Colleges that teach drone flying and autopilot programming need a quadcopter that trainees can build, fly and repair. Each college runs its own fleet and pays for every broken piece. What breaks in a clumsy landing must therefore be cheap and quick to change. Flying is outdoors in dry weather, from grass and dusty ground. Between lessons each aircraft stands in a locker, ready to fly but for its battery.

It must take equipment that the colleges already own:
- a six-cell battery, 22.2 V and 12 Ah, 190 × 70 × 60 mm, 1.55 kg, with an XT90 plug
- an autopilot on a 94.5 × 44 mm carrier
- a satellite receiver with compass, 67 mm across, which must sit well away from the power leads

Payloads hang underneath from four M3 threads on 140 × 90 mm, and must go on and off with the battery in place.

The maker builds light products in plastic and sheet. It cannot work carbon composites, and two people with hand tools do the final assembly.

| Target | Value |
|---|---|
| Yearly volume | 1,000 |
| Payload | 1 kg |
| Hover time, no payload, full pack to empty | 42 min |
| Mass with avionics, without battery | at most 2.0 kg |
| Diagonal between propeller centres, to suit existing flight settings | 650 ± 5 mm |
| Locker space | 600 × 600 × 400 mm |
| Clear height under the battery | at least 80 mm |
| Changing a blade or a leg in the field | at most 10 min |
| Price without battery and avionics | at most €900 |

---

**What it lifts**

I allow 1.82 kg for the aircraft with avionics. Battery and payload bring that to 4.37 kg, or 43 N, so each rotor hovers at 10.7 N. For control in wind I want about twice that in hand, and I size each arm for 25 N of thrust. Standing on two feet puts 21 N on each, and a landing more. People will also grab the receiver, so I allow 20 N sideways there.

**Large propellers for a long hover**

A 650 mm diagonal puts the rotors on a square of about 460 mm. Propellers of 388 mm leave 72 mm between neighbouring discs. The pack holds 22.2 × 12 = 266 Wh, so 42 minutes allows 380 W. Ideal hover power for 3.37 kg on four such discs is about 178 W, which leaves room for real losses. A 330 mm propeller would need 388/330 times the power, about 447 W, and would last 36 minutes.

The motor is a bought 370 rpm/V outrunner, good for 0.35 N m lasting and 0.55 N m peak. If 25 N takes the full 0.55 N m, a loaded hover takes 0.55 × 10.7/25 = 0.24 N m. There is no gearbox. Diagonal pairs turn the same way and neighbours turn opposite ways, so the blades come in two hands.

**Fold the blades, not the arms**

No fixed 388 mm propeller fits the locker, whichever way it is turned. Folding arms would add four joints, each carrying 5.5 N m and a bundle of leads. So the arms are fixed and each blade swings on its own hinge, 18 mm from the shaft. With the blades laid back along the arms, the aircraft is under 520 mm square.

At 6,500 rpm a blade of about 12 g, centred near 90 mm, pulls with 0.012 × 0.09 × 681² = 500 N. It turns on a brass bush between two aluminium 6061 plates. The lower plate is milled with four posts that set the gap, and the upper one is laser-cut. Nylon washers and a wave washer hold the blade where a hand leaves it. The blades are PA6-GF30. Their neck, about 11 × 5 mm, sees roughly 11 MPa from this pull, and up to 12.5 N × 100 mm/31 mm³ = 40 MPa from lift at full thrust. Its fatigue life has to be worked out, and the neck thickened if that falls short.

**A body of flat sheets**

A moulded shell would need a large tool for 1,000 bodies a year, and every change of equipment would alter it. I use two 2 mm plates, 40 mm apart, with 1.5 mm slotted walls between them. All are routed from phenolic laminate. The maker cannot work carbon, and the price aim favours plain sheet as well.

At full thrust an arm's 5.5 N m becomes a push and pull of 5.5/0.042 = 130 N in the planes of the plates, which is how thin sheet carries load best. The walls are 39.6 mm high, so the root screws clamp the arm joints and not the walls.

The battery is 60 mm thick and would make the bay at least half as tall again. It hangs underneath instead, in two straps, on 8 mm rubber pads that keep it off the screw heads under the floor. The root screws end just outside its corners and stand out 6 mm, so a pack strapped on askew clears them too. Payload pillars screw into four pressed-in nuts, two on each side of it, 45 mm from the middle. The skid plate ends at 39 mm, so pillars up to 10 mm thick go on and off with the battery in place.

**Arms: deep, narrow and closed**

The body is longer than it is wide, so the arms leave its corners at 53° to the long axis to reach the square. Each is a phenolic tube of teardrop section, 30 mm deep and 15 mm wide with a 1 mm wall. The blunt edge faces up into the downwash. Its second moment is about 6,100 mm⁴, against 1,080 mm⁴ for a round tube of the same width and wall. With 25 N acting 199 mm from the root joint's mouth, stress is 25 × 199 × 15.9/6,100 = 13 MPa. At a modulus of 7 GPa the tip rises about 1.5 mm. Carbon would be stiffer, and I accept that for the price.

Moulded halves of PA6-GF30 close on each end of the tube. They stop 0.5 mm apart, so the screws squeeze the tube, and the teardrop cannot turn in them. At the root, four M3 × 50 screws pass through both plates and both halves. At the tip, the upper half carries the motor and the lower half the leg, and between them they trap the lamp's lens.

**Legs that give way first**

The arms rise 5°, so legs square to them splay and set each foot 18 mm further out. A leg is a 6 mm phenolic rod, pushed into its socket and gripped by a soft collar. At 100 MPa it breaks under about 16 N sideways at the foot (100 × 21.2/131). That is deliberate: the rod is a sawn length of stock and changes without tools. But once legs snap, the aircraft comes down on its lithium pack, which a stone could pierce and set on fire. A skid plate therefore lies under the pack, laser-cut from 1.5 mm aluminium 6061. The battery straps run through slots in it, and each has one end glued to the plate's underside, so the plate stays on them when they are slackened for a new pack. The free end laps back onto the strap itself, so the glue doesn't carry the pack.

Sinking at 1 m/s with the last 88 mm to fall, the aircraft brings 3.37 × (1²/2 + 9.81 × 0.088) = 4.6 J. If the rubber pads above the pack give 2 mm, the push peaks near 2 × 4.6/2 = 4.6 kN. A stone with a 10 mm point needs about π × 10 × 1.5 × 200 = 9.4 kN to punch through the plate. It dents the plate sooner: at a yield of 276 MPa, and without the pack behind it, the sheet folds inward at about 4π × 276 × 1.5²/4 = 2.0 kN. So even this stone may press the plate into the cells, and the plate must be thickened: by the same sum, 2.5 mm stands 5.4 kN. How deep it and a sharper one go, and whether the cells stand that without catching fire, is to be tested before release.

**Power, heat and leads**

Four motors at 22 A could draw 88 A, too close to the inlet's 90 A peak. The autopilot is therefore set to limit the total to 80 A. The inlet is rated at 45 A lasting, so how long it stands 80 A has to be found out. That leaves about 4 × 25 × 20/22 = 91 N of thrust, 2.1 times the loaded weight. Throttle is capped at 88%, which gives the motors 22.2 V from a full 25.2 V pack.

Current runs from the rear inlet through a sensor to a distribution board, then to four 40 A controllers. Each controller lies over an air port, beside the slotted wall. Motor and lamp leads run inside the arms, with rubber grommets where the motor leads enter, and plug in within the bay.

The autopilot fills the rear of the deck, so the receiver's mast stands ahead of it and leans back 22.5°. That brings the receiver over the middle of the body, about 117 mm above the highest battery leads in the bay. Whether the compass stays true there at 80 A is to be tested.

**One set of moulds for four corners**

The clamp halves are the same at every corner, so each mould makes 4,000 pieces a year. Only the colour changes, orange at the nose and black at the tail. Plates are routed and leg rods sawn from stock, without tooling of their own. The teardrop profiles are bought in lengths and sawn; any tool that their supplier needs is still to be priced.

**Assembly and service**

Motor, lamp, tube and leg go together as an arm on the bench. The bottom plate is fitted out on a block, the walls stand in its slots, and the arms are laid into their lower root halves. Upper halves and top plate follow, then sixteen root screws. Propellers go on last.

A blade comes off with the two screws of its hub's upper plate. Changing an arm means lifting the top plate and undoing all sixteen root screws. Legs and blades should break far more often; if hard landings break arms too, each root must be made to open by itself.

**Check against the brief**

- **Volume, 1,000 a year:** not shown. The processes suit it, but the moulds' output and the assembly time of two people are to be tested.
- **Payload, 1 kg:** to be tested. Thrust is 2.1 times the loaded weight only if each rotor gives 25 N; that, the floor's sag and the nuts' hold in the sheet need a load test.
- **Hover time, 42 min:** to be tested. It uses the whole pack; landing with a fifth left gives about 34 minutes.
- **Mass, at most 2.0 kg:** not shown. The 1.82 kg is an allowance without the fuse and the thicker skid plate, and the whole has to be weighed.
- **Diagonal, 650 ± 5 mm:** met, 651 to 652 mm.
- **Locker, 600 × 600 × 400 mm:** met, under 520 mm square and 328 mm high with blades folded.
- **Height under the battery, at least 80 mm:** met, 88.5 mm below the strap, with the skid plate in place.
- **Blade or leg change:** to be tested against the clock. The pivot screws need a dry locking patch, as liquid sets too slowly.
- **Price:** not costed. Phenolic sheet, routed plates and shared moulds serve it.

Weak spots remain. The motor supply has no fuse, since a blown one would end the flight, so pulling the battery plug is the only hard isolation. A shorted lead could burn whoever reaches for that plug, so before release a main fuse must go in behind the inlet, one that carries the 80 A limit and opens only on a short, which would end the flight anyway. This need is missed, and the model doesn't have the fuse. The inlet's pins and the sensor stand 34 mm apart, while a bolted fuse of this size is about 41 mm long without its lugs, so the rear of the bay has to be laid out afresh. The fuse must also be able to break the short-circuit current of the colleges' pack, which has to be found out first. The current and throttle limits must be set before the first flight. The motor windings and the bay are open to dust, and trials must show where mesh is needed. Blade necks, arm vibration and hard landings need testing.

design.py (build123d, millimetres) builds the pieces and their assembly, and ends with product, the parts list, where each made piece names the folder of its shop programs. Its other words: bodies: what moves as one, the first standing still; joins: how the copies of a body hold; joints: a tree, each at 0 in the pose drawn; holds_by: the pair that keeps a setting, or hand, or load; stops: copies that meet at the end of a range; cables: drawn only; order: each copy with the way it comes from, and how far; show: about six seconds of the product at work; in_place: wound, tied or threaded where it sits; carries: the load of its use; yearly: how many are made in a year; spec: the ratings, loads, sizes and flows of such a product; drives: what moves each axis; tools: tool points with their payload; balances: it walks, flies, swims or balances; tolerances: datums, sizes and fits that matter, by piece. Part 1 of 2:

FILE: design.py
"""The nose is at -x."""
from math import cos, hypot, radians, sin, sqrt, tan

from build123d import *


DRAFT, PIN_DRAFT = 0.75, 0.55
M3, M3_CLEAR, M3_CORED = 3, 3.2, 3.3
NUT_AF, NUT_H, NUT_FLATS_H = 5.5, 4, 2.4
SINK_D = 6.72  # ISO 10642 M3
ON_FLOOR = (Align.CENTER, Align.CENTER, Align.MIN)

# Body
BELLY = 160  # floor to the underside
BOTTOM_T, TOP_T, BAY_H = 2, 2, 40
BAY_FLOOR = BELLY + BOTTOM_T
BAY_ROOF = BAY_FLOOR + BAY_H
DECK = BAY_ROOF + TOP_T
PLATE_X, PLATE_Y, CORNER_X, CORNER_Y = 124, 83, 102.5, 67
EDGE_R = 2
TAIL_X, TAIL_HALF = 130, 8
SILL_HALF, SILL_OUT = 18, 9
TIE_D = 2.5
TIE_HOLES = [(26.5, 79.5), (47.5, 79.5), (43.5, 59.5), (119, 19), (119, 0)]  # one quarter
NOSE_TIE_HOLES = [(-60, 35), (-45, 17.5)]  # one half
SIDE_PORT_Y, SIDE_PORT_D = 53.5, 38
NOSE_PORT_X, NOSE_PORT_D = -68, 28
TAIL_PORT_X, TAIL_PORT_D = 103, 15
WINDOW = 19.5
TOP_SLOT_X, TOP_SLOT_Y, TOP_SLOT_L, SLOT_W = (-41, 50.5), 47, 22, 3
NOSE_SLOT_X, NOSE_SLOT_L = -102.5, 15
MIDDLE_PORT_D = 40
END_PORT_X, END_PORT_D = 53, 28
AIR_PORT_X, AIR_PORT_Y, AIR_PORT_D = 43, 57, 19
PAYLOAD_X, PAYLOAD_Y, PRESS_NUT_HOLE = 70, 45, 4.2  # four M3 on 140 x 90: a payload's pillars stand on them, astride the battery
PRESS_NUT_D, PRESS_NUT_H, PRESS_NUT_KNURL_D = 5.6, 1.5, 4.3  # M3 broaching nut; its knurl's teeth, 4.7 across, are drawn at their mean
STRAP_SLOT_X, STRAP_SLOT_Y, STRAP_SLOT_L = (-59, 30), 35, 34
WALL_T, WALL_H = 1.5, 39.6
TAB_L, TAB_H, TAB_RELIEF = 21, 1.8, 0.8
TAB_SLOT_L, TAB_SLOT_W = 23, 1.7
TAB_LEAD_IN = 0.6  # under the top plate
SIDE_Y, SIDE_L, SIDE_TAB, SIDE_VENTS, SIDE_PITCH = 79.5, 188, 67.5, 8, 21.3
END_X, END_L, END_TAB, END_VENTS, END_PITCH = 119, 108, 41, 6, 15
VENT_W, VENT_H, VENT_Z = 7, 32, 21

# Arms
HEADING, DIHEDRAL = 53, 5
ROOT_X, ROOT_Y, ROOT_AXIS_Z = 101, 59, 27
REACH = 219.5  # middle of the root joint to the motor's axis
ARM_NOSE, ARM_DEPTH, ARM_TAIL = 7.5, 30, 2.5
TUBE_WALL = 1
TUBE_START, TUBE_END = -18.5, 12  # from the root's middle; past the motor's axis
TUBE_L = REACH + TUBE_END - TUBE_START
LEAD_HOLE_X, LEAD_HOLE_TURN = 0.5, 35  # the motor's leads enter the tube here, through a grommet
LEAD_GROMMET, MAST_GROMMET, GROMMET_LIP = (10, 7), (12, 8), 2  # hole and bore
ROOT_LIP = 0.3  # stands inside the tube's cut end, and keeps the leads off it
SEAM = 0.25  # each clamp half stands this far off the tube's widest line, so that the screws squeeze the tube
CLAMP_W, CLAMP_SCREW_Y = 28, 11
ROOT_L, ROOT_R, ROOT_SCREW_X, ROOT_WALL = 41, 3, 17, 2
ROOT_POCKET = [(1, 12), (13.4, 12), (13.4, 7.4), (16.3, 7.4)]  # one quarter
KEELS = {1: (6, 11.6), -1: (19, 9)}  # beds over the tube's nose and under its tail: from its axis, and width
KEEL_L = 31
PEG_D, PEG_H = 2.3, 1.8  # two set each half in its plate
STUD_D, STUD_HOLE_D, STUD_IN = 4, 4.5, 1.6  # on the upper half; it enters the tube and keeps it from creeping out
ROOT_HOLE_D, ROOT_SIDE_X, ROOT_SIDE_Z = 7, 7.5, (7.5, 19.5, 33.5)
ROOT_TOP_D, ROOT_TOP_X, ROOT_TOP_Y = 6.5, 6.5, 5
NOTCH_W, NOTCH_H = 10, 3

# Arm tips, from the motor's axis and the clamp's seam
TIP_L, TIP_R, TIP_SCREW_X = 34, 2, 13.5
MOUNT_H, MOUNT_DECK, NUT_SEAT = 14, 2.5, 8
TRAP_AF, NOTCH_AF, TIP_CORED = 5.4, 5.8, 3.1  # the M3 nut is pressed in between four flats
RIB_X, RIB_T = 8.5, 1.6
RIM_X, RIM_INSET, LAMP_INSET = 15.6, 1.4, 0.5
CLIP_RELIEF_D, LEAD_SLOT_W, LEAD_R = 9, 6, 9.5
CHEEK_H, HEAD_SEAT, SHELL_T = 10, 7, 2
DRUM_D, DRUM_END = 27, 25.5
CONE_TOP_D, CONE_END_D, SOCKET_END = 22.5, 12, 78
FLUTE_PITCH, FLUTE_W, FLUTE_STEP, RIB_END = 4.3, 2.3, 38, 66
SOCKET_CORE_D, SPINE_T = 10.8, 4.5
ROD_D, ROD_TOP, ROD_BORE, ROD_GRIP = 6, 40, 6.1, 5.6  # the rod slides in the socket; collar and foot stretch over it
BEAD_H, BEAD_NECK_D, BEAD_NECK_H, COLLAR_BARB = 1, 10.6, 1.8, 0.5  # the collar snaps over this bead
COLLAR_D, COLLAR_H, COLLAR_FLOOR = 15, 4.5, 2
FOOT_D, FOOT_H, FOOT_SOLE, FOOT_R = 10.5, 14, 3, 1.5
TIP_Z = BAY_FLOOR + ROOT_AXIS_Z + REACH * sin(radians(DIHEDRAL))
LEG = (TIP_Z - (FOOT_D / 2 - FOOT_R) * sin(radians(DIHEDRAL)) - FOOT_R) / cos(radians(DIHEDRAL)) + FOOT_R
ROD_L = LEG - FOOT_SOLE - ROD_TOP

# Lamps, from the back of the lens
LAMP_X, LAMP_BOARD_T, LENS_PLAY = 14.2, 1.2, 0.2
LENS_FLANGE, LENS_NECK, LENS_FACE = 1.2, 3, 8.3
LENS_OUTLINE = [(10, 4.8), (9.5, -6), (6.5, -17.5)]  # one half
NECK_TOP, NECK_END = 3.8, -16
LAMP_BOARD = [(5, 3.8), (6, 2), (6, -6), (3.5, -15.5)]  # one half
LAMP_ROOM = [(4.1, 2.3), (4.4, -6), (2, -14.5)]  # one half
LAMP_PAD_Y, LAMP_PAD_Z = 1.8, -9

# Motor, from its mounting face
MOTOR_D, MOTOR_H = 42, 27
MOTOR_HOLES = [(12.5, 0), (-12.5, 0), (0, 9.5), (0, -9.5)]  # M3 on the 19 x 25 motor cross
BASE_D, BASE_T, STEM_D, STEM_H = 36, 4, 13.5, 21
STATOR_D, STACK_Z, STACK_H, TEETH, POLES = 36.9, 6.3, 12, 18, 24
TOOTH_W, YOKE_D, SHOE_D, COIL_RISE = 1.6, 18, 34.9, 2
RING_Z, RING_H, RING_T, SKIRT_H, MAGNET_T = 4, 14.5, 1.1, 3, 1.2
SPOKES, SPOKE_W, SPOKE_RIM_W, SPOKE_TURN, SEAT_D = 6, 4.5, 6.5, 50, 18
SPOKE_FLUTE_L, SPOKE_FLUTE_W, SPOKE_FLUTE_DEPTH = 7, 2.6, 0.5
SHAFT_D, BEARING_D, BEARING_H, RACE_D = 4, 11, 4, 6.4  # 694ZZ
BEARING_Z, CLIP_Z, CLIP_T, GROOVE_D = (1, 17), -0.1, 0.6, 3.2

# Propeller, from the motor's seat
HUB_L, HUB_W, HUB_R, HUB_T, HUB_GAP = 47, 21, 9, 2.5, 8
HUB_SCREW_X = 6  # two M3, 12 mm apart, round the 4 mm pilot
PILOT_D, KEY_HOLE_D, SPARE_HOLE_R = 4.03, 2.5, 7.7
POST_X, POST_L, POST_W = 10.25, 3.5, 3
POST_Y = (HUB_W - POST_W) / 2
PIVOT_X, PIVOT_D = 18, 5
BUSH_D, BUSH_L, BUSH_FLANGE_D, BUSH_FLANGE_T = 5.02, HUB_T + HUB_GAP, 7, 1  # pressed into the lower hub
WASHER_D, WASHER_BORE, WASHER_T = 10, 5.3, 1
WAVE_T, WAVE_H = 0.2, 0.63  # as fitted, pressed down from 1.1
EYE_D, EYE_H, EYE_BOSS_H, EYE_BORE = 17, 6.6, 5.4, 5.25
BLADE_Z = HUB_T + WASHER_T + EYE_BOSS_H / 2
FOLD = 93.2  # where the blade's neck meets a post
# radius; leading edge across and up; trailing edge across and up; thickness
BLADE_ROWS = [(23, 6.7, 0, -6.7, 0, 5), (25.5, 5.7, 0, -5.7, 0, 5.3), (28, 5.4, 0.6, -5.4, -0.4, 5),
              (32, 6.2, 2.3, -6, -1.3, 4.5), (38, 8.5, 5, -7.5, -2.2, 4.2),
              (46, 11, 7.3, -10.5, -3.8, 3.8), (56, 12.5, 8.2, -15, -4.6, 3.4), (70, 13.5, 7.8, -18, -4.3, 3.1),
              (90, 13.5, 6.3, -18, -3, 2.7), (120, 11.5, 3.8, -16, -2.3, 2.2), (150, 8, 1.5, -12.5, -2.2, 1.8),
              (174, 4.8, 0.2, -9.6, -2.2, 1.5), (185, 2.8, -0.4, -8.4, -2.2, 1.3), (191, -0.8, -1, -7.8, -2.1, 1.2),
              (194, -4.6, -1.6, -7.5, -2.1, 1)]
CAMBER, TRAILING_T, BLADE_STEPS = 0.035, 0.9, 36
NECK_FROM, NECK_TO = 28, 39  # between these radii the neck's oval turns into the aerofoil

# Stand, along the mast from the deck
MAST_X, MAST_LEAN = -29.5, 22.5
MAST_NOSE, MAST_CHORD, MAST_TAIL = 5, 18, 2
MAST_START, MAST_END, STAND_H = 9, 110.5, 116.5
STAND_FOOT = [(-23.5, 0), (-16, 8.5), (-3, 15), (14, 18.5), (24, 17), (28.5, 10), (29, 0)]  # one half
STAND_SCREWS = [(-16.5, 0), (18, 11), (18, -11)]
STAND_SCREW_Z, STAND_BOSS_D = 5, 8.2  # the top of the sunk heads
TRAY_X, TRAY_D, TRAY_T, HEAD_SOCKET = -8, 44, 2.7, 18
GNSS_X, GNSS_D, GNSS_H, GLAND_H = -13, 67, 15.5, 3
GNSS_SEAM_Z, GNSS_RING_R, GNSS_LIGHT_W, GNSS_LIGHT_L = 7.5, 16, 10, 9

# Electrics. The autopilot stands on the deck; the rest lies in the bay or under the belly
TAPE_T = 1
PILOT_X, CARRIER, CUBE = 47.5, (94.5, 44, 14), (38.5, 40, 19)
DATA_SOCKET, DATA_X, DATA_Y = (4.3, 11), (-39, -32, -25), 13  # JST GH, six-way, ahead of the cube
POWER_SOCKET, POWER_X, POWER_Y = (7, 16), 25, 9.5  # CLIK-Mate, six-way, behind it
SOCKET_DEPTH, RAIL_DEPTH = 4, 3
BOARD_L, BOARD_W, BOARD_T, BOARD_PITCH, SPACER_H = 78, 60, 1.6, 45, 6
BOARD_TOP = BAY_FLOOR + SPACER_H + BOARD_T
SUPPLY_PAD_X, SUPPLY_PAD_Y, SUPPLY_HOLE_D = 24, 6, 3.75
BRANCH_X, BRANCH_PLUS_Y, BRANCH_MINUS_Y, BRANCH_HOLE_D, BRANCH_PLUG_H = 33, 17, 22, 1.8, 11  # XT30 sockets
LAMP_PLUG_X, LAMP_PLUG_Y, SWITCH_PLUG_X, PLUG_H = 11, 25, -34, 6
ESC, ESC_X, ESC_TIE_X = (56, 25, 11), 34, 28  # each lies over an air port, behind the side wall's vents
BULLET_D, BULLET_L, BULLET_PITCH = 3.5, 5, 6  # sockets for the motor's 3.5 mm bullet plugs
TIE_W, TIE_T, TIE_HEAD = 2.5, 1, (4.7, 5, 3.6)
INLET_Z, INLET_W, INLET_H, INLET_SCREW_Y = 172, 21, 10.5, 15  # XT90 panel plug
SENSOR, SENSOR_X, SENSOR_SCREW_Y, SENSOR_SPACER_H = (28, 22, 14), 55, 18, 15
RADIO, RADIO_X, RECEIVER, RECEIVER_X, RECEIVER_Y = (24, 40, 9), -92, (24, 15, 7), 88, 22
AERIAL_X, AERIAL_Y, AERIAL_D, AERIAL_L, AERIAL_GRIP = 76, 72.5, 8, 42, 5
SMA_D, SMA_HOLE_D, SMA_AF, SMA_NUT_H, SMA_L, SMA_TAIL = 6.35, 6.5, 8, 2, 10, 7  # SMA bulkhead socket, 1/4-36
STRAP_X, STRAP_W, STRAP_T = (-65.5, 36.5), 20, 1
BATTERY_PAD_X = (-73, 32.5, 73)  # firm rubber, thicker than any screw stands out under the belly
SKID_L, SKID_W, SKID_T, SKID_R, SKID_SLOT_L = 190, 78, 1.5, 8, 24  # under the battery; without one, the straps draw it up to the pads
PADS = {"autopilot": (88, 38, TAPE_T), "unit": (22, 14, TAPE_T), "controller": (54, 25, TAPE_T), "battery": (12, 62, 8)}
GNSS_PAD_D, GNSS_PORT_D = 40, 10

# Front left, front right, rear right, rear left: side in x and y, spin seen from above, blades off square to the arm
# Front right and rear left turn anticlockwise, as the autopilot's quad X layout has it
CORNERS = [(-1, -1, -1, -3), (-1, 1, 1, -1), (1, 1, -1, 3), (1, -1, 1, 1)]
ARM_AXIS = Pos(0, 0, ROOT_AXIS_Z) * Rot(0, -DIHEDRAL, 0)
LEAD_HOLE = Pos(LEAD_HOLE_X, 0, 0) * Rot(-LEAD_HOLE_TURN, 0, 0)
STUD_HOLE = Pos(-REACH, 0, 0) * Rot(0, DIHEDRAL, 0)
ROOT_PLANS = [Pos(sx * ROOT_X, sy * ROOT_Y) * Rot(0, 0, sy * (90 - sx * (90 - HEADING))) for sx, sy, _, _ in CORNERS]
ROOTS = [Pos(0, 0, BAY_FLOOR) * plan for plan in ROOT_PLANS]
TIPS = [root * ARM_AXIS * Pos(REACH, 0, 0) for root in ROOTS]
MOTORS = [tip * Pos(0, 0, MOUNT_H) for tip in TIPS]
BELLS = [motor * Rot(0, 0, 90 - corner[3]) for motor, corner in zip(MOTORS, CORNERS)]
HUBS = [bell * Pos(0, 0, MOTOR_H) for bell in BELLS]
PIVOTS = [hub * Rot(0, 0, turn) * Pos(PIVOT_X, 0, 0) for hub in HUBS for turn in (0, 180)]
LAMPS = [tip * Location(Plane.YZ.offset(LAMP_X)) for tip in TIPS]
MAST = Pos(MAST_X, 0, DECK) * Rot(0, MAST_LEAN, 0)
LEVEL = Plane(Rot(0, -MAST_LEAN, 0))  # the deck, as the leaning stand sees it
TRAY = MAST * Pos(0, 0, STAND_H) * Location(LEVEL)


def four(x, y):
    return [(x, y), (-x, y), (-x, -y), (x, -y)]


def quartered(points):
    return sorted({corner for point in points for corner in four(*point)})


def halved(points):
    """The whole outline from its half at +x, anticlockwise."""
    return [*reversed(points), *((-x, y) for x, y in points)]


def teardrop(grow=0, nose=ARM_NOSE, depth=ARM_DEPTH, tail=ARM_TAIL):
    """A round nose about the origin, two flank arcs and a round tail toward -y."""
    drop = depth - nose - tail
    flank = (nose**2 + drop**2 - tail**2) / (2 * (nose - tail))
    nose, tail, lean = nose + grow, tail + grow, drop / (flank - tail)
    x, y = tail * sqrt(1 - lean**2), -drop - tail * lean
    with BuildSketch() as section:
        with BuildLine():
            ThreePointArc((nose, 0), (0, nose), (-nose, 0))
            TangentArc((-nose, 0), (-x, y), tangent=(0, -1))
            ThreePointArc((-x, y), (0, -drop - tail), (x, y))
            TangentArc((nose, 0), (x, y), tangent=(0, -1))
        make_face()
    return section.sketch


def mast_section(grow=0):
    return Pos(MAST_NOSE - MAST_CHORD / 2, 0) * Rot(0, 0, 90) * teardrop(grow, MAST_NOSE, MAST_CHORD, MAST_TAIL)


def rounded(points, radius):
    with BuildSketch() as outline:
        Polygon(*points, align=None)
        fillet(outline.vertices(), radius)
    return outline.sketch


def drafted(outline, start, end, angle=DRAFT):
    """The outline carried from one height to another, narrowing by the draft."""
    narrow = Face(outline.face().outer_wire().offset_2d(-abs(end - start) * tan(radians(angle)), Kind.INTERSECTION))
    with BuildPart() as part:
        loft([Pos(0, 0, start) * outline.face(), Pos(0, 0, end) * narrow], ruled=True)
    return part.part


def ring(outer, bore, height, z=0):
    with BuildPart() as part:
        with BuildSketch(Plane.XY.offset(z)):
            Circle(outer / 2)
            Circle(bore / 2, mode=Mode.SUBTRACT)
        extrude(amount=height)
    return part.part



def tab_slots():
    return [*(Pos(x, y) for x, y in four(SIDE_TAB, SIDE_Y)), *(Pos(x, y) * Rot(0, 0, 90) for x, y in four(END_X, END_TAB))]


def plate_blank(*lugs):
    """What both plates share: outline, the root joints' screws and pegs, and the slots for the walls' tabs."""
    with BuildSketch() as blank:
        add(rounded(halved([(CORNER_X, PLATE_Y), (PLATE_X, CORNER_Y), (PLATE_X, -CORNER_Y), (CORNER_X, -PLATE_Y)]), EDGE_R))
        add(lugs)
        fillet([v for v in blank.vertices() if abs(v.X) < CORNER_X / 2 or abs(v.Y) < CORNER_Y / 2], EDGE_R)
        with Locations(*ROOT_PLANS), Locations(*four(ROOT_SCREW_X, CLAMP_SCREW_Y)):
            Circle(M3_CLEAR / 2, mode=Mode.SUBTRACT)
        with Locations(*ROOT_PLANS), Locations((ROOT_SCREW_X, 0), (-ROOT_SCREW_X, 0)):
            Circle(TIE_D / 2, mode=Mode.SUBTRACT)
        with Locations(*tab_slots()):
            SlotOverall(TAB_SLOT_L, TAB_SLOT_W, mode=Mode.SUBTRACT)
    return blank.sketch


def make_top_plate():
    tail = Polygon((PLATE_X, -TAIL_HALF), (TAIL_X, 0), (PLATE_X, TAIL_HALF), align=None)
    with BuildPart() as plate:
        with BuildSketch():
            add(plate_blank(tail))
            with Locations(*ROOT_PLANS):
                RectangleRounded(WINDOW, WINDOW, 1.5, mode=Mode.SUBTRACT)
            with Locations(*quartered(TIE_HOLES), *((x, side * y) for x, y in NOSE_TIE_HOLES for side in (1, -1)), (PLATE_X, 0)):
                Circle(TIE_D / 2, mode=Mode.SUBTRACT)
            for x, y, d in ((0, SIDE_PORT_Y, SIDE_PORT_D), (0, -SIDE_PORT_Y, SIDE_PORT_D), (NOSE_PORT_X, 0, NOSE_PORT_D),
                            (TAIL_PORT_X, 0, TAIL_PORT_D), (MAST_X, 0, MAST_GROMMET[0])):
                with Locations((x, y)):
                    Circle(d / 2, mode=Mode.SUBTRACT)
            with Locations(*((x, side * TOP_SLOT_Y) for x in TOP_SLOT_X for side in (1, -1))):
                SlotOverall(TOP_SLOT_L, SLOT_W, mode=Mode.SUBTRACT)
            with Locations((NOSE_SLOT_X, 0)):
                SlotOverall(NOSE_SLOT_L, SLOT_W, mode=Mode.SUBTRACT)
            with Locations((MAST_X, 0)), Locations(*STAND_SCREWS):
                Circle(M3_CLEAR / 2, mode=Mode.SUBTRACT)
        extrude(amount=TOP_T)
        mouths = [wire for wire in plate.faces().sort_by(Axis.Z)[0].inner_wires()
                  if any((wire.bounding_box().center() - slot.position).length < TAB_SLOT_W for slot in tab_slots())]
        chamfer([edge for wire in mouths for edge in wire.edges()], TAB_LEAD_IN)
    return plate.part


def make_bottom_plate():
    sill = Pos(0, PLATE_Y + SILL_OUT / 2) * Trapezoid(2 * SILL_HALF, SILL_OUT, 80)
    sills = [sill, Rot(0, 0, 180) * sill]
    with BuildPart() as plate:
        with BuildSketch():
            add(plate_blank(*sills))
            Circle(MIDDLE_PORT_D / 2, mode=Mode.SUBTRACT)
            with Locations((END_PORT_X, 0), (-END_PORT_X, 0)):
                Circle(END_PORT_D / 2, mode=Mode.SUBTRACT)
            with Locations(*four(AIR_PORT_X, AIR_PORT_Y)):
                Circle(AIR_PORT_D / 2, mode=Mode.SUBTRACT)
            with Locations(*four(ESC_TIE_X, AIR_PORT_Y)), GridLocations(0, ESC[1] + TIE_T, 1, 2):  # for the controllers' ties
                Circle(M3_CLEAR / 2, mode=Mode.SUBTRACT)
            with Locations((SENSOR_X, SENSOR_SCREW_Y), (SENSOR_X, -SENSOR_SCREW_Y)):  # for the power sensor
                Circle(M3_CLEAR / 2, mode=Mode.SUBTRACT)
            with Locations((AERIAL_X, AERIAL_Y), (-AERIAL_X, AERIAL_Y)):  # for the SMA sockets
                Circle(SMA_HOLE_D / 2, mode=Mode.SUBTRACT)
            with Locations(*four(PAYLOAD_X, PAYLOAD_Y)):
                Circle(PRESS_NUT_HOLE / 2, mode=Mode.SUBTRACT)
            with Locations(*((x, side * STRAP_SLOT_Y) for x in STRAP_SLOT_X for side in (1, -1))):
                SlotOverall(STRAP_SLOT_L, SLOT_W, mode=Mode.SUBTRACT)
            with GridLocations(BOARD_PITCH, BOARD_PITCH, 2, 2):  # the 45 mm board pattern
                Circle(M3_CLEAR / 2, mode=Mode.SUBTRACT)
            with Locations((END_X, 0)):  # for the rear wall's middle tab
                SlotOverall(TAB_SLOT_L, TAB_SLOT_W, rotation=90, mode=Mode.SUBTRACT)
        extrude(amount=BOTTOM_T)
    return plate.part


def wall_blank(length, tab, vents):
    with BuildSketch() as blank:
        with Locations((0, WALL_H / 2)):
            Rectangle(length, WALL_H)
            with Locations((tab, 0), (-tab, 0)):
                Rectangle(TAB_L, WALL_H + 2 * TAB_H)
                with Locations(*four(TAB_L / 2 + TAB_RELIEF, WALL_H / 2)):
                    Circle(TAB_RELIEF, mode=Mode.SUBTRACT)  # lets the tab seat
        with Locations(*((x, VENT_Z) for x in vents)):
            SlotOverall(VENT_H, VENT_W, rotation=90, mode=Mode.SUBTRACT)
    return blank.sketch


def spaced(count, pitch):
    return [(k - (count - 1) / 2) * pitch for k in range(count)]


def make_side_wall():
    with BuildPart() as wall:
        extrude(wall_blank(SIDE_L, SIDE_TAB, spaced(SIDE_VENTS, SIDE_PITCH)), amount=WALL_T)
    return wall.part


def make_front_wall():
    with BuildPart() as wall:
        extrude(wall_blank(END_L, END_TAB, spaced(END_VENTS, END_PITCH)), amount=WALL_T)
    return wall.part


def make_rear_wall():
    with BuildPart() as wall:
        with BuildSketch():
            add(wall_blank(END_L, END_TAB, [x for x in spaced(END_VENTS, END_PITCH) if abs(x) > INLET_SCREW_Y]))
            Rectangle(TAB_L, 2 * TAB_H)  # takes the push and pull on the plug
            with GridLocations(TAB_L + 2 * TAB_RELIEF, 0, 2, 1):
                Circle(TAB_RELIEF, mode=Mode.SUBTRACT)
            with Locations((0, INLET_Z - BAY_FLOOR)):  # cut-out of the XT90 panel plug
                RectangleRounded(INLET_W + 0.4, INLET_H + 0.4, 1.5, mode=Mode.SUBTRACT)
                with Locations((INLET_SCREW_Y, 0), (-INLET_SCREW_Y, 0)):
                    Circle(M3_CLEAR / 2, mode=Mode.SUBTRACT)
        extrude(amount=WALL_T)
    return wall.part


# ---- Root joints. side is 1 for the upper half of a clamp and -1 for the lower

def screw_pins(x, face, seam, diameter=M3_CORED):
    """A clamp's four cored screw holes, widening from a face toward the seam."""
    with BuildPart() as pins:
        with BuildSketch(Plane.XY.offset(face)):
            with Locations(*four(x, CLAMP_SCREW_Y)):
                Circle(diameter / 2)
        extrude(amount=seam - face, taper=-PIN_DRAFT)
    return pins.part


def root_skin(side):
    start = ROOT_AXIS_Z - 2 * side
    with BuildPart() as skin:
        with BuildSketch(Plane.XY.offset(start)):
            RectangleRounded(ROOT_L, CLAMP_W, ROOT_R)
        extrude(amount=(BAY_H if side > 0 else 0) - start, taper=DRAFT)
        split(bisect_by=Plane(ARM_AXIS).offset(side * SEAM), keep=Keep.TOP if side > 0 else Keep.BOTTOM)
    return skin.part


def root_pockets(side):
    """Two pockets between the saddles; a keel runs through them from the end on which thrust and landings press the tube."""
    pocket = rounded([*((x, -y) for x, y in ROOT_POCKET), *reversed(ROOT_POCKET)], 1)
    level, width = KEELS[side]
    with BuildPart() as pockets:
        with PolarLocations(0, 2):
            add(drafted(pocket, ROOT_AXIS_Z - 3 * side, BAY_H - ROOT_WALL if side > 0 else ROOT_WALL))
        with BuildSketch(Plane(ARM_AXIS).offset(side * level)), Locations((side * (ROOT_L - KEEL_L) / 2, 0)):
            Rectangle(KEEL_L, width)
        extrude(amount=side * BAY_H / 2, taper=-2, mode=Mode.SUBTRACT)
    return pockets.part


def root_room(side):
    """The pockets and the tube's seat, which ends in a lip."""
    start = ROOT_AXIS_Z - 3 * side
    across = Plane(ARM_AXIS * Location(Plane.YZ))
    with BuildPart() as room:
        extrude(across * teardrop(), amount=ROOT_L, both=True)
        split(bisect_by=Plane.YZ.offset(TUBE_START * cos(radians(DIHEDRAL))))
        extrude(across * teardrop(-TUBE_WALL - ROOT_LIP), amount=-ROOT_L)
        add(root_pockets(side))
        add(screw_pins(ROOT_SCREW_X, BAY_H if side > 0 else 0, start))
    return room.part


def peg():
    with BuildPart() as part:
        with BuildSketch(Plane.XZ):
            Polygon((0, 0), (PEG_D / 2, 0), (PEG_D / 2, PEG_H - 0.7), (PEG_D / 2 - 0.5, PEG_H), (0, PEG_H), align=None)
        revolve(axis=Axis.Z)
    return part.part


def root_side_holes(side):
    return [(x, z) for x in (ROOT_SIDE_X, -ROOT_SIDE_X) for z in ROOT_SIDE_Z if (z - ROOT_AXIS_Z) * side > 0]


def root_half(side):
    with BuildPart() as half:
        add(root_skin(side))
        add(root_room(side), mode=Mode.SUBTRACT)
        with BuildSketch(Plane.XZ.offset(CLAMP_W / 2), Plane.XZ.offset(-CLAMP_W / 2)):
            with Locations(*root_side_holes(side)):
                Circle(ROOT_HOLE_D / 2)
        extrude(amount=2 * ROOT_WALL, both=True, mode=Mode.SUBTRACT)
        if side > 0:
            with Locations(*((x, y, BAY_H) for x, y in four(ROOT_TOP_X, ROOT_TOP_Y))):
                Hole(ROOT_TOP_D / 2, ROOT_WALL)
            with BuildSketch(Plane.XY.offset(ROOT_AXIS_Z + ARM_NOSE + 0.5)):
                Circle(STUD_D / 2)
            extrude(amount=-STUD_IN - 0.5, taper=5)
        else:  # a notch at the foot of the outer face
            with BuildSketch(Plane.YZ.offset(ROOT_SCREW_X + 1.5)):
                Trapezoid(NOTCH_W, NOTCH_H, 85, align=(Align.CENTER, Align.MIN))
            extrude(amount=ROOT_R, mode=Mode.SUBTRACT)
        with Locations(Plane.XY.offset(BAY_H) if side > 0 else -Plane.XY), Locations((ROOT_SCREW_X, 0), (-ROOT_SCREW_X, 0)):
            add(peg())
    return half.part


def make_lower_root():
    return root_half(-1)


def make_upper_root():
    return root_half(1)


# ---- Arms and legs

def make_arm_tube():
    with BuildPart() as tube:
        with BuildSketch(Plane.YZ.offset(TUBE_END)):
            add(teardrop())
            add(teardrop(-TUBE_WALL), mode=Mode.SUBTRACT)
        extrude(amount=-TUBE_L - ARM_DEPTH)
        split(bisect_by=Plane(Pos(TUBE_END - TUBE_L, 0, 0) * Rot(0, 90 + DIHEDRAL, 0)))  # upright in the root joint
        with Locations(LEAD_HOLE):
            Cylinder(LEAD_GROMMET[0] / 2, ARM_DEPTH, align=ON_FLOOR, mode=Mode.SUBTRACT)
        with Locations(STUD_HOLE):
            Cylinder(STUD_HOLE_D / 2, ARM_DEPTH, align=ON_FLOOR, mode=Mode.SUBTRACT)
    return tube.part


def tip_bore():
    """The tube's seat, a step that stops the tube, the lamp's room and the rim that holds the lens."""
    with BuildPart() as bore:
        for end, inset in ((TUBE_END, 0), (RIM_X, LAMP_INSET), (2 * TIP_L, RIM_INSET)):
            extrude(Plane.YZ.offset(-2 * TIP_L) * teardrop(-inset), amount=end + 2 * TIP_L)
    return bore.part


def mount_room():
    with BuildPart() as room:
        with BuildSketch():
            RectangleRounded(2 * RIB_X - RIB_T, CLAMP_W - 2.6, 1.5)
            with Locations(*MOTOR_HOLES[:2]):
                RectangleRounded(6.2, 12, 1)
        extrude(amount=MOUNT_H - MOUNT_DECK, taper=DRAFT)
        add(tip_bore())
        add(screw_pins(TIP_SCREW_X, NUT_SEAT, 0, TIP_CORED))
    return room.part


def nut_trap(across, walls):
    """A hexagon round each clamp screw, open toward the clamp's corner; it keeps the given number of walls."""
    corners = [(across / sqrt(3) * cos(radians(turn)), across / sqrt(3) * sin(radians(turn))) for turn in range(120, 121 + 60 * walls, 60)]
    with BuildSketch() as traps:
        with Locations((TIP_SCREW_X, CLAMP_SCREW_Y)):
            Polygon(*corners, (across, corners[-1][1]), (across, across), (corners[0][0], across), align=None)
        mirror(about=Plane.YZ)
        mirror(about=Plane.XZ)
    return traps.sketch


def make_motor_mount():
    with BuildPart() as mount:
        with BuildSketch(Plane.XY.offset(SEAM)):
            RectangleRounded(TIP_L, CLAMP_W, TIP_R)
        extrude(amount=MOUNT_H - SEAM, taper=DRAFT)
        chamfer(mount.edges().group_by(Axis.Z)[-1], 0.6)
        add(mount_room(), mode=Mode.SUBTRACT)
        extrude(Plane.XY.offset(NUT_SEAT) * nut_trap(TRAP_AF, 4), amount=NUT_FLATS_H, mode=Mode.SUBTRACT)
        extrude(Plane.XY.offset(NUT_SEAT + NUT_FLATS_H) * nut_trap(NOTCH_AF, 3), amount=NUT_H, taper=-DRAFT, mode=Mode.SUBTRACT)
        with BuildSketch(Plane.XY.offset(MOUNT_H)):
            with Locations(*MOTOR_HOLES):
                Circle(M3_CORED / 2)
            Circle(CLIP_RELIEF_D / 2)
            with Locations(Rot(0, 0, 45) * Pos(LEAD_R / 2, 0)):
                SlotCenterToCenter(LEAD_R - 1, LEAD_SLOT_W)
        extrude(amount=-MOUNT_DECK, mode=Mode.SUBTRACT)
    return mount.part


def socket_room():
    with BuildPart() as room:
        with BuildSketch():
            Circle(DRUM_D / 2 - SHELL_T)
            Rectangle(2 * RIB_X, DRUM_D, mode=Mode.INTERSECT)
        extrude(amount=SHELL_T - DRUM_END, taper=DRAFT)
        with Locations((0, 0, SHELL_T - FLUTE_STEP)):
            Cone(4.5, 6, FLUTE_STEP - DRUM_END, align=ON_FLOOR)
        add(tip_bore())
        add(screw_pins(TIP_SCREW_X, -HEAD_SEAT, 0))
    return room.part


def socket_flutes():
    """Three flutes and two open corners on each side of the spine, deeper below the step."""
    rib = FLUTE_PITCH - FLUTE_W
    with BuildPart() as flutes:
        with BuildSketch(Plane.XZ.offset(SPINE_T / 2)):
            with Locations(*((x, -DRUM_END) for x in spaced(3, FLUTE_PITCH))):
                Rectangle(FLUTE_W, SOCKET_END, align=(Align.CENTER, Align.MAX))
            with Locations(*((side * (FLUTE_PITCH + FLUTE_W / 2 + rib + 3), -DRUM_END) for side in (1, -1))):
                Rectangle(6, SOCKET_END, align=(Align.CENTER, Align.MAX))
        extrude(amount=DRUM_D / 2, taper=-DRAFT)
        for side in (1, -1):  # the outer ribs run out before they grow thin
            with BuildSketch(Plane.YZ.offset(side * FLUTE_PITCH)):
                Polygon((-DRUM_D / 2, -DRUM_END - 3), (-SPINE_T / 2, -RIB_END), (-SPINE_T / 2, -SOCKET_END), (-DRUM_D / 2, -SOCKET_END), align=None)
            extrude(amount=FLUTE_PITCH, dir=(side, 0, 0))
        mirror(about=Plane.XZ)
        with BuildSketch(Plane.XZ):  # the spine's edges are flat
            Polygon((CONE_TOP_D / 2 - 0.25, -DRUM_END), (CONE_END_D / 2 - 0.45, -SOCKET_END), (DRUM_D / 2, -SOCKET_END), (DRUM_D / 2, -DRUM_END), align=None)
            mirror(about=Plane.YZ)
        extrude(amount=SPINE_T, both=True)
        with BuildSketch(Plane.XZ):
            Polygon((0, -CHEEK_H), (0, -SOCKET_END), (SOCKET_CORE_D / 2 - 0.5, -SOCKET_END), (SOCKET_CORE_D / 2, -FLUTE_STEP - 0.5),
                    (7.1, -FLUTE_STEP), (9, -CHEEK_H), align=None)
        revolve(axis=Axis.Z, mode=Mode.SUBTRACT)
    return flutes.part


def socket_moulding():
    with BuildPart() as socket:
        extrude(Plane.YZ * teardrop(SHELL_T), amount=TIP_L / 2, both=True)
        with Locations((0, 0, -CHEEK_H)):
            Box(TIP_L + 2, CLAMP_W + 2, CHEEK_H, align=ON_FLOOR)
        with BuildSketch(Plane.XY.offset(-SEAM)):
            RectangleRounded(TIP_L, CLAMP_W, TIP_R)
        extrude(amount=-ARM_DEPTH, taper=DRAFT, mode=Mode.INTERSECT)
        with BuildSketch(Plane.YZ):
            Polygon((0, -CHEEK_H), (0, -SOCKET_END), (CONE_END_D / 2, -SOCKET_END), (CONE_TOP_D / 2, -DRUM_END),
                    (DRUM_D / 2 - 0.3, 0.5 - DRUM_END), (DRUM_D / 2, -CHEEK_H), align=None)
        revolve(axis=Axis.Z)
        with BuildPart(mode=Mode.SUBTRACT):
            add(socket_flutes())
            extrude(Plane.YZ * teardrop(SHELL_T), amount=TIP_L, both=True, mode=Mode.SUBTRACT)
        with BuildSketch(Plane.XZ), Locations((0, -SOCKET_END)):
            Polygon((BEAD_NECK_D / 2, 0), (CONE_END_D, 0), (CONE_END_D, BEAD_H + BEAD_NECK_H + 1), (BEAD_NECK_D / 2, BEAD_H + BEAD_NECK_H - 0.2), align=None)
        revolve(axis=Axis.Z, mode=Mode.SUBTRACT)
        with BuildSketch(Plane.XZ), Locations((0, -SOCKET_END)):
            Polygon((0, 0), (CONE_END_D / 2 - 0.3, 0), (CONE_END_D / 2, 0.4), (CONE_END_D / 2, BEAD_H), (0, BEAD_H + 1.5), align=None)
        revolve(axis=Axis.Z)
        add(socket_room(), mode=Mode.SUBTRACT)
        with BuildSketch(Plane.XY.offset(-HEAD_SEAT)):  # the screws' heads lie in open corners
            with Locations((TIP_SCREW_X + 3, CLAMP_SCREW_Y + 3)):
                RectangleRounded(11.8, 11.8, 2.9)
            mirror(about=Plane.YZ)
            mirror(about=Plane.XZ)
        extrude(amount=-CHEEK_H, taper=-DRAFT, mode=Mode.SUBTRACT)
        with Locations((0, 0, -SOCKET_END)):  # the rod's hole as it is cored, and its lead-in
            Cone(ROD_D / 2 - 0.2, ROD_D / 2 - 0.6, SOCKET_END - ROD_TOP, align=ON_FLOOR, mode=Mode.SUBTRACT)
            Cone(ROD_D / 2 + 0.4, ROD_D / 2 - 0.4, 1.2, align=ON_FLOOR, mode=Mode.SUBTRACT)
    return socket.part


def make_leg_socket():
    with BuildPart() as socket:
        add(socket_moulding())
        with Locations((0, 0, -SOCKET_END)):
            Cylinder(ROD_BORE / 2, SOCKET_END - ROD_TOP, align=ON_FLOOR, mode=Mode.SUBTRACT)
        with Locations((0, 0, -ROD_TOP)):  # the drill's point
            Cone(ROD_BORE / 2, 0, 0.3 * ROD_BORE, align=ON_FLOOR, mode=Mode.SUBTRACT)
    return socket.part


def make_leg_rod():
    with BuildPart() as rod:
        Cylinder(ROD_D / 2, ROD_L, align=ON_FLOOR)
    return rod.part


def make_leg_collar():
    with BuildPart() as collar:
        with BuildSketch():
            Circle(COLLAR_D / 2 - 0.1)
        extrude(amount=COLLAR_H, taper=-1)
        fillet(collar.edges().group_by(Axis.Z)[0], 0.8)
        with BuildSketch(Plane.XZ), Locations((0, COLLAR_FLOOR)):
            bead, barb, top = CONE_END_D / 2, CONE_END_D / 2 - COLLAR_BARB, COLLAR_H - COLLAR_FLOOR
            Polygon((0, -COLLAR_FLOOR), (ROD_D / 2 + 0.1, -COLLAR_FLOOR), (ROD_GRIP / 2, 0.4 - COLLAR_FLOOR), (ROD_GRIP / 2, 0), (bead, 0), (bead, BEAD_H),
                    (barb, BEAD_H + 0.2), (barb, top - 0.8), (bead, top), (0, top), align=None)
        revolve(axis=Axis.Z, mode=Mode.SUBTRACT)
    return collar.part


def make_foot():
    with BuildPart() as foot:
        Cone(FOOT_D / 2 - 0.1, FOOT_D / 2 + 0.1, FOOT_H, align=ON_FLOOR)
        fillet(foot.edges().group_by(Axis.Z)[0], FOOT_R)
        with Locations((0, 0, FOOT_SOLE)):
            Cylinder(ROD_GRIP / 2, FOOT_H, align=ON_FLOOR, mode=Mode.SUBTRACT)
        chamfer(foot.edges().group_by(Axis.Z)[-1].sort_by(SortBy.RADIUS)[0], 0.4)
    return foot.part


# ---- Lamps

def lens_band(inset):
    with BuildSketch() as band:
        add(teardrop(-inset))
        with Locations((0, (NECK_TOP + NECK_END) / 2)):
            Rectangle(CLAMP_W, NECK_TOP - NECK_END, mode=Mode.INTERSECT)
    return band.sketch


def lens_room():
    return drafted(rounded(halved(LAMP_ROOM), 1), 0, LENS_FACE - 2)


def make_lamp_lens():
    with BuildPart() as lens:
        for rise, wide, tall in ((0, 1, 1), (0.35, 0.92, 0.99), (0.7, 0.72, 0.96), (1, 0.52, 0.91)):
            with BuildSketch(Plane.XY.offset(LENS_NECK + rise * (LENS_FACE - LENS_NECK))):
                middle = LENS_OUTLINE[1][1]
                half = [(x * wide, middle + (y - middle) * tall) for x, y in LENS_OUTLINE]
                add(rounded(halved(half), 2.5 * wide))
        loft()
        extrude(lens_band(RIM_INSET + LENS_PLAY), amount=LENS_NECK)
        extrude(lens_band(LAMP_INSET + LENS_PLAY), amount=LENS_FLANGE)
        add(lens_room(), mode=Mode.SUBTRACT)
    return lens.part


def make_lamp_board():
    with BuildPart() as board:
        with BuildSketch():
            Polygon(*halved(LAMP_BOARD), align=None)
        extrude(amount=LAMP_BOARD_T)
    return board.part



def make_motor_base():
    with BuildPart() as base:
        with BuildSketch():
            Circle(BASE_D / 2)
            Circle(BASE_D / 2 - 2, mode=Mode.SUBTRACT)
            Rectangle(BASE_D - 2, 6)
            Rectangle(6, BASE_D - 2)
            with Locations(*MOTOR_HOLES):
                Circle(M3 / 2, mode=Mode.SUBTRACT)
        extrude(amount=BASE_T)
        Cylinder(STEM_D / 2, STEM_H, align=ON_FLOOR)
        Cylinder(BEARING_D / 2 - 1, STEM_H, align=ON_FLOOR, mode=Mode.SUBTRACT)
        Cylinder(BEARING_D / 2, BEARING_Z[0] + BEARING_H, align=ON_FLOOR, mode=Mode.SUBTRACT)
        with Locations((0, 0, BEARING_Z[1])):
            Cylinder(BEARING_D / 2, BEARING_H, align=ON_FLOOR, mode=Mode.SUBTRACT)
    return base.part


def make_motor_stator():
    with BuildPart() as stator:
        with BuildSketch(Plane.XY.offset(STACK_Z)):
            Circle(STATOR_D / 2)
            Circle(SHOE_D / 2, mode=Mode.SUBTRACT)
            with PolarLocations(STATOR_D / 2, TEETH, 180 / TEETH):
                Rectangle(4, 1.5, mode=Mode.SUBTRACT)
            with PolarLocations((YOKE_D + SHOE_D) / 4, TEETH):
                Rectangle((SHOE_D - YOKE_D) / 2 + 1, TOOTH_W)
            Circle(YOKE_D / 2)
            Circle(STEM_D / 2, mode=Mode.SUBTRACT)
        extrude(amount=STACK_H)
    return stator.part


def make_motor_windings():
    start, length = YOKE_D / 2 + 1, (SHOE_D - YOKE_D) / 2 - 1.4
    with BuildPart() as coil:
        for x, width in ((start, 3.2), (start + length, 5.6)):
            with BuildSketch(Plane.YZ.offset(x)):
                SlotOverall(STACK_H + 2 * COIL_RISE, width, rotation=90)
        loft()
        Box(STATOR_D, TOOTH_W, STACK_H, mode=Mode.SUBTRACT)
    with BuildPart() as windings:
        with Locations((0, 0, STACK_Z + STACK_H / 2)), PolarLocations(0, TEETH):
            add(coil.part)
        add(ring(2 * start + 2, 2 * start - 4, 1.2, STACK_Z - 1.4))  # the wires from coil to coil
    return windings.part


def make_motor_bell():
    rim, top = MOTOR_D / 2, RING_Z + RING_H
    with BuildPart() as bell:
        with BuildSketch(Plane.XZ):
            Polygon((SHAFT_D / 2, STEM_H), (RACE_D / 2 - 0.3, STEM_H), (RACE_D / 2 - 0.3, MOTOR_H - BASE_T), (SEAT_D / 2, MOTOR_H - BASE_T),
                    (SEAT_D / 2 + 1, MOTOR_H - 2.5), (rim - 3.5, top + 2.2), (rim - 1.5, top + 0.5), (rim - 1.5, top), (rim, top), (rim, top + 2),
                    (rim - 0.8, top + 2.8), (rim - 1.5, top + 2.8), (SEAT_D / 2 + 2, MOTOR_H - 0.6), (SEAT_D / 2, MOTOR_H), (SHAFT_D / 2, MOTOR_H), align=None)
        revolve(axis=Axis.Z)
        with BuildSketch(Plane.XY.offset(top)) as windows:
            Circle(rim - 1.6)
            Circle(SEAT_D / 2 + 0.5, mode=Mode.SUBTRACT)
            with PolarLocations(0, SPOKES, SPOKE_TURN):
                Polygon((SEAT_D / 2, -SPOKE_W / 2), (rim, -SPOKE_RIM_W / 2), (rim, SPOKE_RIM_W / 2), (SEAT_D / 2, SPOKE_W / 2), align=None, mode=Mode.SUBTRACT)
            fillet(windows.vertices(), 1.2)
        extrude(amount=MOTOR_H, mode=Mode.SUBTRACT)
        inner, outer = Vector(SEAT_D / 2 + 2, 0, MOTOR_H - 0.6), Vector(rim - 1.5, 0, top + 2.8)
        slope = Plane((inner + outer) / 2, x_dir=outer - inner, z_dir=(outer - inner).cross(Vector(0, 1, 0)))
        with BuildSketch(*(Rot(0, 0, SPOKE_TURN + k * 360 / SPOKES) * slope.location for k in range(SPOKES))):  # a flute in each spoke
            RectangleRounded(SPOKE_FLUTE_L, SPOKE_FLUTE_W, 0.8)
        extrude(amount=SPOKE_FLUTE_DEPTH, both=True, mode=Mode.SUBTRACT)
        with Locations((HUB_SCREW_X, 0, MOTOR_H), (-HUB_SCREW_X, 0, MOTOR_H)):
            Hole(M3 / 2)
    return bell.part


def make_motor_flux_ring():
    return ring(MOTOR_D, MOTOR_D - 2 * RING_T, RING_H, RING_Z)


def make_motor_skirt():
    with BuildPart() as skirt:
        add(ring(MOTOR_D, STATOR_D + 0.6, SKIRT_H, RING_Z - SKIRT_H))
        chamfer(skirt.edges().group_by(Axis.Z)[0].sort_by(SortBy.RADIUS)[-1], 0.8)
    return skirt.part


def make_motor_magnets():
    outer = MOTOR_D / 2 - RING_T
    with BuildPart() as magnets:
        with BuildSketch(Plane.XY.offset(STACK_Z)):
            Circle(outer)
            Circle(outer - MAGNET_T, mode=Mode.SUBTRACT)
            with PolarLocations(outer - MAGNET_T, POLES):
                Rectangle(2 * MAGNET_T - 0.4, 1, mode=Mode.SUBTRACT)
        extrude(amount=STACK_H)
    return magnets.part


def make_motor_shaft():
    with BuildPart() as shaft:
        with Locations((0, 0, CLIP_Z - 1.2)):
            Cylinder(SHAFT_D / 2, MOTOR_H + 7, align=ON_FLOOR)
        chamfer(shaft.edges().filter_by(GeomType.CIRCLE), 0.4)
        add(ring(SHAFT_D, GROOVE_D, CLIP_T, CLIP_Z), mode=Mode.SUBTRACT)
    return shaft.part


def make_motor_clip():
    with BuildPart() as clip:
        add(ring(7, GROOVE_D, CLIP_T, CLIP_Z))
        Box(4, 2.7, 2, align=(Align.MIN, Align.CENTER, Align.CENTER), mode=Mode.SUBTRACT)
    return clip.part


def make_motor_washer():
    return ring(RACE_D - 0.4, SHAFT_D, BEARING_Z[0] - CLIP_Z - CLIP_T, CLIP_Z + CLIP_T)


def make_bearing_outer():
    return ring(BEARING_D, RACE_D + 0.1, BEARING_H)


def make_bearing_inner():
    return ring(RACE_D, SHAFT_D, BEARING_H)

# ---- Propellers

def make_lower_hub():
    with BuildPart() as hub:
        with BuildSketch():
            RectangleRounded(HUB_L, HUB_W, HUB_R)
        extrude(amount=HUB_T)
        with BuildSketch(Plane.XY.offset(HUB_T)):
            with Locations(*four(POST_X, POST_Y)):
                RectangleRounded(POST_L, POST_W, 0.5)
        extrude(amount=HUB_GAP)
        Hole(PILOT_D / 2)
        with Locations((HUB_SCREW_X, 0), (-HUB_SCREW_X, 0)):
            Hole(M3_CLEAR / 2)
        with Locations((PIVOT_X, 0), (-PIVOT_X, 0)):
            Hole(PIVOT_D / 2)
    return hub.part


def make_upper_hub():
    with BuildPart() as hub:
        with BuildSketch():
            RectangleRounded(HUB_L, HUB_W, HUB_R)
            with Locations((HUB_SCREW_X, 0), (-HUB_SCREW_X, 0)):  # a hex key reaches the hub screws through these
                Circle(KEY_HOLE_D / 2, mode=Mode.SUBTRACT)
            with PolarLocations(SPARE_HOLE_R, 3, 90):
                Circle(KEY_HOLE_D / 2 - 0.25, mode=Mode.SUBTRACT)
        extrude(amount=HUB_T)
        with Locations((PIVOT_X, 0, HUB_T), (-PIVOT_X, 0, HUB_T)):
            CounterSinkHole(M3_CLEAR / 2, SINK_D / 2, counter_sink_angle=90)
    return hub.part


def make_pivot_bush():
    with BuildPart() as bush:
        Cylinder(BUSH_D / 2, BUSH_L, align=ON_FLOOR)
        chamfer(bush.edges().group_by(Axis.Z)[-1], 0.3)
        with Locations((0, 0, -BUSH_FLANGE_T)):
            Cylinder(BUSH_FLANGE_D / 2, BUSH_FLANGE_T, align=ON_FLOOR)
        Hole(M3 / 2)
    return bush.part


def blade_sections():
    """Close rows on fair curves through BLADE_ROWS, closest at the root and the tip."""
    rates = [[(v - u) / (b[0] - a[0]) for u, v in zip(a, b)] for a, b in zip(BLADE_ROWS, BLADE_ROWS[1:])]
    slopes = [rates[0], *([2 * p * q / (p + q) if p * q > 0 else 0 for p, q in zip(a, b)] for a, b in zip(rates, rates[1:])), rates[-1]]
    root, tip, sections = BLADE_ROWS[0][0], BLADE_ROWS[-1][0], []
    for share in (k / BLADE_STEPS for k in range(BLADE_STEPS + 1)):
        radius = root + (tip - root) * (share + share**2 * (3 - 2 * share)) / 2
        k = max(k for k, row in enumerate(BLADE_ROWS[:-1]) if row[0] <= radius)
        step = BLADE_ROWS[k + 1][0] - BLADE_ROWS[k][0]
        t = (radius - BLADE_ROWS[k][0]) / step
        sections.append([a + t * t * (3 - 2 * t) * (b - a) + step * t * (1 - t) * ((1 - t) * p - t * q)
                         for a, b, p, q in zip(BLADE_ROWS[k], BLADE_ROWS[k + 1], slopes[k], slopes[k + 1])])
    return sections


def neck_share(row):
    return min(max((NECK_TO - row[0]) / (NECK_TO - NECK_FROM), 0), 1)


def camber_point(row, along, hand, lift=0):
    """A point of a blade section's middle line, 0 at the leading and 1 at the trailing edge."""
    radius, y0, z0, y1, z1, _ = row
    arch = 4 * CAMBER * (1 - neck_share(row)) * hypot(y1 - y0, z1 - z0) * along * (1 - along)
    return radius - PIVOT_X, hand * (y0 + (y1 - y0) * along), z0 + (z1 - z0) * along + arch + lift


def aerofoil(row, hand):
    stations, neck = (0.015, 0.06, 0.16, 0.33, 0.55, 0.78, 0.93, 1), neck_share(row)
    shape = [(1 - neck) * 1.3 * sqrt(s) * (1 - s) + neck * 0.49 * (1 - abs(2 * s - 1) ** 2.5) ** 0.4 for s in stations]
    halves = [TRAILING_T / 2 * s**0.25 + (row[5] - 0.75 * TRAILING_T) * h for s, h in zip(stations, shape)]
    upper, lower = ([camber_point(row, s, hand, side * h) for s, h in zip(stations, halves)] for side in (1, -1))
    skin = Edge.make_spline([*reversed(upper), camber_point(row, 0, hand), *lower], parameters=list(range(2 * len(stations) + 1)))
    return Face(Wire([skin, Edge.make_line(lower[-1], upper[-1])]))


def blade(hand):
    with BuildPart() as part:
        loft([aerofoil(row, hand) for row in blade_sections()])
        with BuildSketch(Plane.XZ):  # the eye: solid, with a shallow seat for a washer on each face
            half = [(EYE_BORE / 2, EYE_BOSS_H / 2), (WASHER_D / 2 + 0.2, EYE_BOSS_H / 2), (WASHER_D / 2 + 1.2, EYE_H / 2),
                    (EYE_D / 2 - 1.2, EYE_H / 2), (EYE_D / 2 - 0.1, EYE_BOSS_H / 2 - 0.3)]
            Polygon(*half, (EYE_D / 2, 0), *((x, -z) for x, z in reversed(half)), align=None)
        revolve(axis=Axis.Z)
    return part.part


def make_ccw_blade():
    return blade(1)


def make_cw_blade():
    return blade(-1)  # mirrored on two rotors, since four of one hand could not hold a heading


# ---- Stand of the GNSS receiver

def foot_section(height, size):
    """The stand's footprint, shrunk toward its heel."""
    heel = STAND_FOOT[3][0] + 6
    points = [(heel + (x - heel) * size, y * size) for x, y in STAND_FOOT]
    with BuildSketch() as section:
        with BuildLine():
            Spline(*points, *((x, -y) for x, y in points[-2:0:-1]), periodic=True)
        make_face()
    return LEVEL.offset(height) * section.sketch


def stand_foot_room():
    with BuildPart() as room:
        loft([foot_section(-0.5, 0.89), foot_section(4.5, 0.8)])
        with Locations(*(LEVEL.from_local_coords((x, y, 2.5)) for x, y in STAND_SCREWS)):
            Cone(STAND_BOSS_D / 2 - 0.2, STAND_BOSS_D / 2 + 0.2, 12, mode=Mode.SUBTRACT)
        loft([Plane.XY.offset(-3) * mast_section(0.8), Plane.XY.offset(MAST_START - 1.5) * mast_section(-TUBE_WALL)])
        extrude(mast_section(-TUBE_WALL), amount=MAST_START)
    return room.part


def stand_foot_moulding():
    with BuildPart() as foot:
        loft([Plane.XY.offset(s) * mast_section(grow) for s, grow in ((-4, 7), (4, 4.2), (12, 2.7), (25, 2))])
        split(bisect_by=LEVEL.offset(5))
        loft([foot_section(height, size) for height, size in ((0, 1), (3, 0.95), (5.5, 0.885), (7, 0.81))])  # the toe leans more than the mast
        add(stand_foot_room(), mode=Mode.SUBTRACT)
        extrude(Plane.XY.offset(MAST_START) * mast_section(0.05), amount=20, taper=-0.5, mode=Mode.SUBTRACT)
        with Locations(*(LEVEL.location * Pos(x, y, STAND_SCREW_Z) for x, y in STAND_SCREWS)):  # countersinks, in dimples wide enough to draw
            Cone(M3 / 2, SINK_D / 2, (SINK_D - M3) / 2, align=(Align.CENTER, Align.CENTER, Align.MAX), mode=Mode.SUBTRACT)
            Cone(SINK_D / 2, SINK_D / 2 + 4 * tan(radians(MAST_LEAN + 2)), 4, align=ON_FLOOR, mode=Mode.SUBTRACT)
    return foot.part


def make_stand_foot():
    with BuildPart() as foot:
        add(stand_foot_moulding())
        with BuildSketch(LEVEL):
            with Locations(*STAND_SCREWS):
                Circle(M3_CLEAR / 2)
        extrude(amount=STAND_SCREW_Z, mode=Mode.SUBTRACT)
    return foot.part


def make_mast():
    with BuildPart() as mast:
        with BuildSketch():
            add(mast_section())
            add(mast_section(-TUBE_WALL), mode=Mode.SUBTRACT)
        extrude(amount=MAST_END - MAST_START)
    return mast.part


def stand_head_room():
    return drafted(mast_section(0.2 - TUBE_WALL), STAND_H - MAST_END, MAST_END - STAND_H)


def make_stand_head():
    with BuildPart() as head:
        extrude(Plane.XY.offset(-HEAD_SOCKET) * mast_section(1.8), amount=2 * HEAD_SOCKET, taper=-1)
        split(bisect_by=LEVEL, keep=Keep.BOTTOM)
        for drop, inset in ((0, 0), (1, 0.05), (TRAY_T, 1.4)):  # the tray; its rim leans with the mast
            with BuildSketch(LEVEL.moved(Pos(0, 0, -drop))):
                with Locations((TRAY_X, 0)):
                    Circle(TRAY_D / 2 - inset)
        loft(ruled=True)
        extrude(Plane.XY.offset(MAST_END - STAND_H) * mast_section(0.05), amount=-HEAD_SOCKET, taper=-0.5, mode=Mode.SUBTRACT)
        add(stand_head_room(), mode=Mode.SUBTRACT)
    return head.part


# ---- Boards, pads and bought electrics

def make_power_board():
    with BuildPart() as board:
        with BuildSketch():
            RectangleRounded(BOARD_L, BOARD_W, 3)
            with GridLocations(BOARD_PITCH, BOARD_PITCH, 2, 2):
                Circle(M3_CLEAR / 2, mode=Mode.SUBTRACT)
            with Locations((SUPPLY_PAD_X, SUPPLY_PAD_Y), (SUPPLY_PAD_X, -SUPPLY_PAD_Y)):
                Circle(SUPPLY_HOLE_D / 2, mode=Mode.SUBTRACT)
            with Locations(*four(BRANCH_X, BRANCH_PLUS_Y), *four(BRANCH_X, BRANCH_MINUS_Y)):
                Circle(BRANCH_HOLE_D / 2, mode=Mode.SUBTRACT)
        extrude(amount=BOARD_T)
    return board.part


def pad(length, width, thickness):
    with BuildPart() as foam:
        with BuildSketch():
            RectangleRounded(length, width, EDGE_R)
        extrude(amount=thickness)
    return foam.part


def make_autopilot_pad():
    return pad(*PADS["autopilot"])


def make_unit_pad():
    return pad(*PADS["unit"])


def make_controller_pad():
    with BuildPart() as foam:
        add(pad(*PADS["controller"]))
        with Locations((AIR_PORT_X - ESC_X, 0)):
            Hole(AIR_PORT_D / 2)
    return foam.part


def make_battery_pad():
    return pad(*PADS["battery"])


def make_skid_plate():
    with BuildPart() as plate:
        with BuildSketch():
            RectangleRounded(SKID_L, SKID_W, SKID_R)
            with Locations(*((x, side * STRAP_SLOT_Y) for x in STRAP_X for side in (1, -1))):  # the straps run through these
                SlotOverall(SKID_SLOT_L, SLOT_W, mode=Mode.SUBTRACT)
        extrude(amount=SKID_T)
    return plate.part


def make_gnss_pad():
    with BuildPart() as foam:
        with BuildSketch():
            with Locations((TRAY_X, 0)):
                Circle(GNSS_PAD_D / 2)
            Circle(GNSS_PORT_D / 2, mode=Mode.SUBTRACT)
        extrude(amount=TAPE_T)
    return foam.part


def make_gnss_receiver():
    rim = GNSS_D / 2
    with BuildPart() as puck:
        with BuildSketch(Plane.XZ) as outline:
            Polygon((0, 0), (rim - 7, 0), (rim, 3), (rim, GNSS_H - 3), (GNSS_RING_R + 0.5, GNSS_H - 0.6), (GNSS_RING_R, GNSS_H - 1.2),
                    (GNSS_RING_R - 0.5, GNSS_H - 0.3), (0, GNSS_H), align=None)
            fillet(outline.vertices().group_by(Axis.X)[-1], 1.5)
            with Locations((rim, GNSS_SEAM_Z)):  # the seam of its two shells
                Rectangle(0.8, 0.4, mode=Mode.SUBTRACT)
        revolve(axis=Axis.Z)
        with PolarLocations(rim, 2, 90):  # status lights, round the rim's edge
            with Locations((0, 0, GNSS_H - 6)):
                Box(2, GNSS_LIGHT_W, 12, mode=Mode.SUBTRACT)
            with Locations(Pos(0, 0, GNSS_H - 3) * Rot(0, 8, 0)):
                Box(2 * GNSS_LIGHT_L, GNSS_LIGHT_W, 1.2, mode=Mode.SUBTRACT)
        with Locations((-GNSS_X, 0, -GLAND_H)):  # the lead leaves into the mast
            Cylinder(2.2, GLAND_H, align=ON_FLOOR)
    return puck.part


def make_autopilot_carrier():
    length, width, height = CARRIER
    with BuildPart() as carrier:
        with BuildSketch():
            RectangleRounded(length, width, 3)
        extrude(amount=height)
        chamfer(carrier.edges().group_by(Axis.Z)[-1], 0.8)
        with BuildSketch(Plane.XY.offset(height)):  # sockets on each side of the cube
            with Locations(*((x, y) for x in DATA_X for y in spaced(3, DATA_Y))):
                Rectangle(*DATA_SOCKET)
            with Locations((POWER_X, POWER_Y), (POWER_X, -POWER_Y)):
                Rectangle(*POWER_SOCKET)
        extrude(amount=-SOCKET_DEPTH, mode=Mode.SUBTRACT)
        with Locations((length / 2, 0, height / 2)):  # servo rail
            Box(2 * RAIL_DEPTH, width - 8, 8, mode=Mode.SUBTRACT)
        with BuildSketch(Plane.XZ.offset(width / 2)):
            with Locations(*((x, 4) for x in spaced(2, length - 16))):
                Circle(2)
        extrude(amount=-0.6, mode=Mode.SUBTRACT)
        with Locations(Pos(-35.5, -6.5, height - 2) * Rot(0, 7, 0)):  # traffic receiver's aerial
            Cylinder(0.6, 22, align=ON_FLOOR)
    return carrier.part
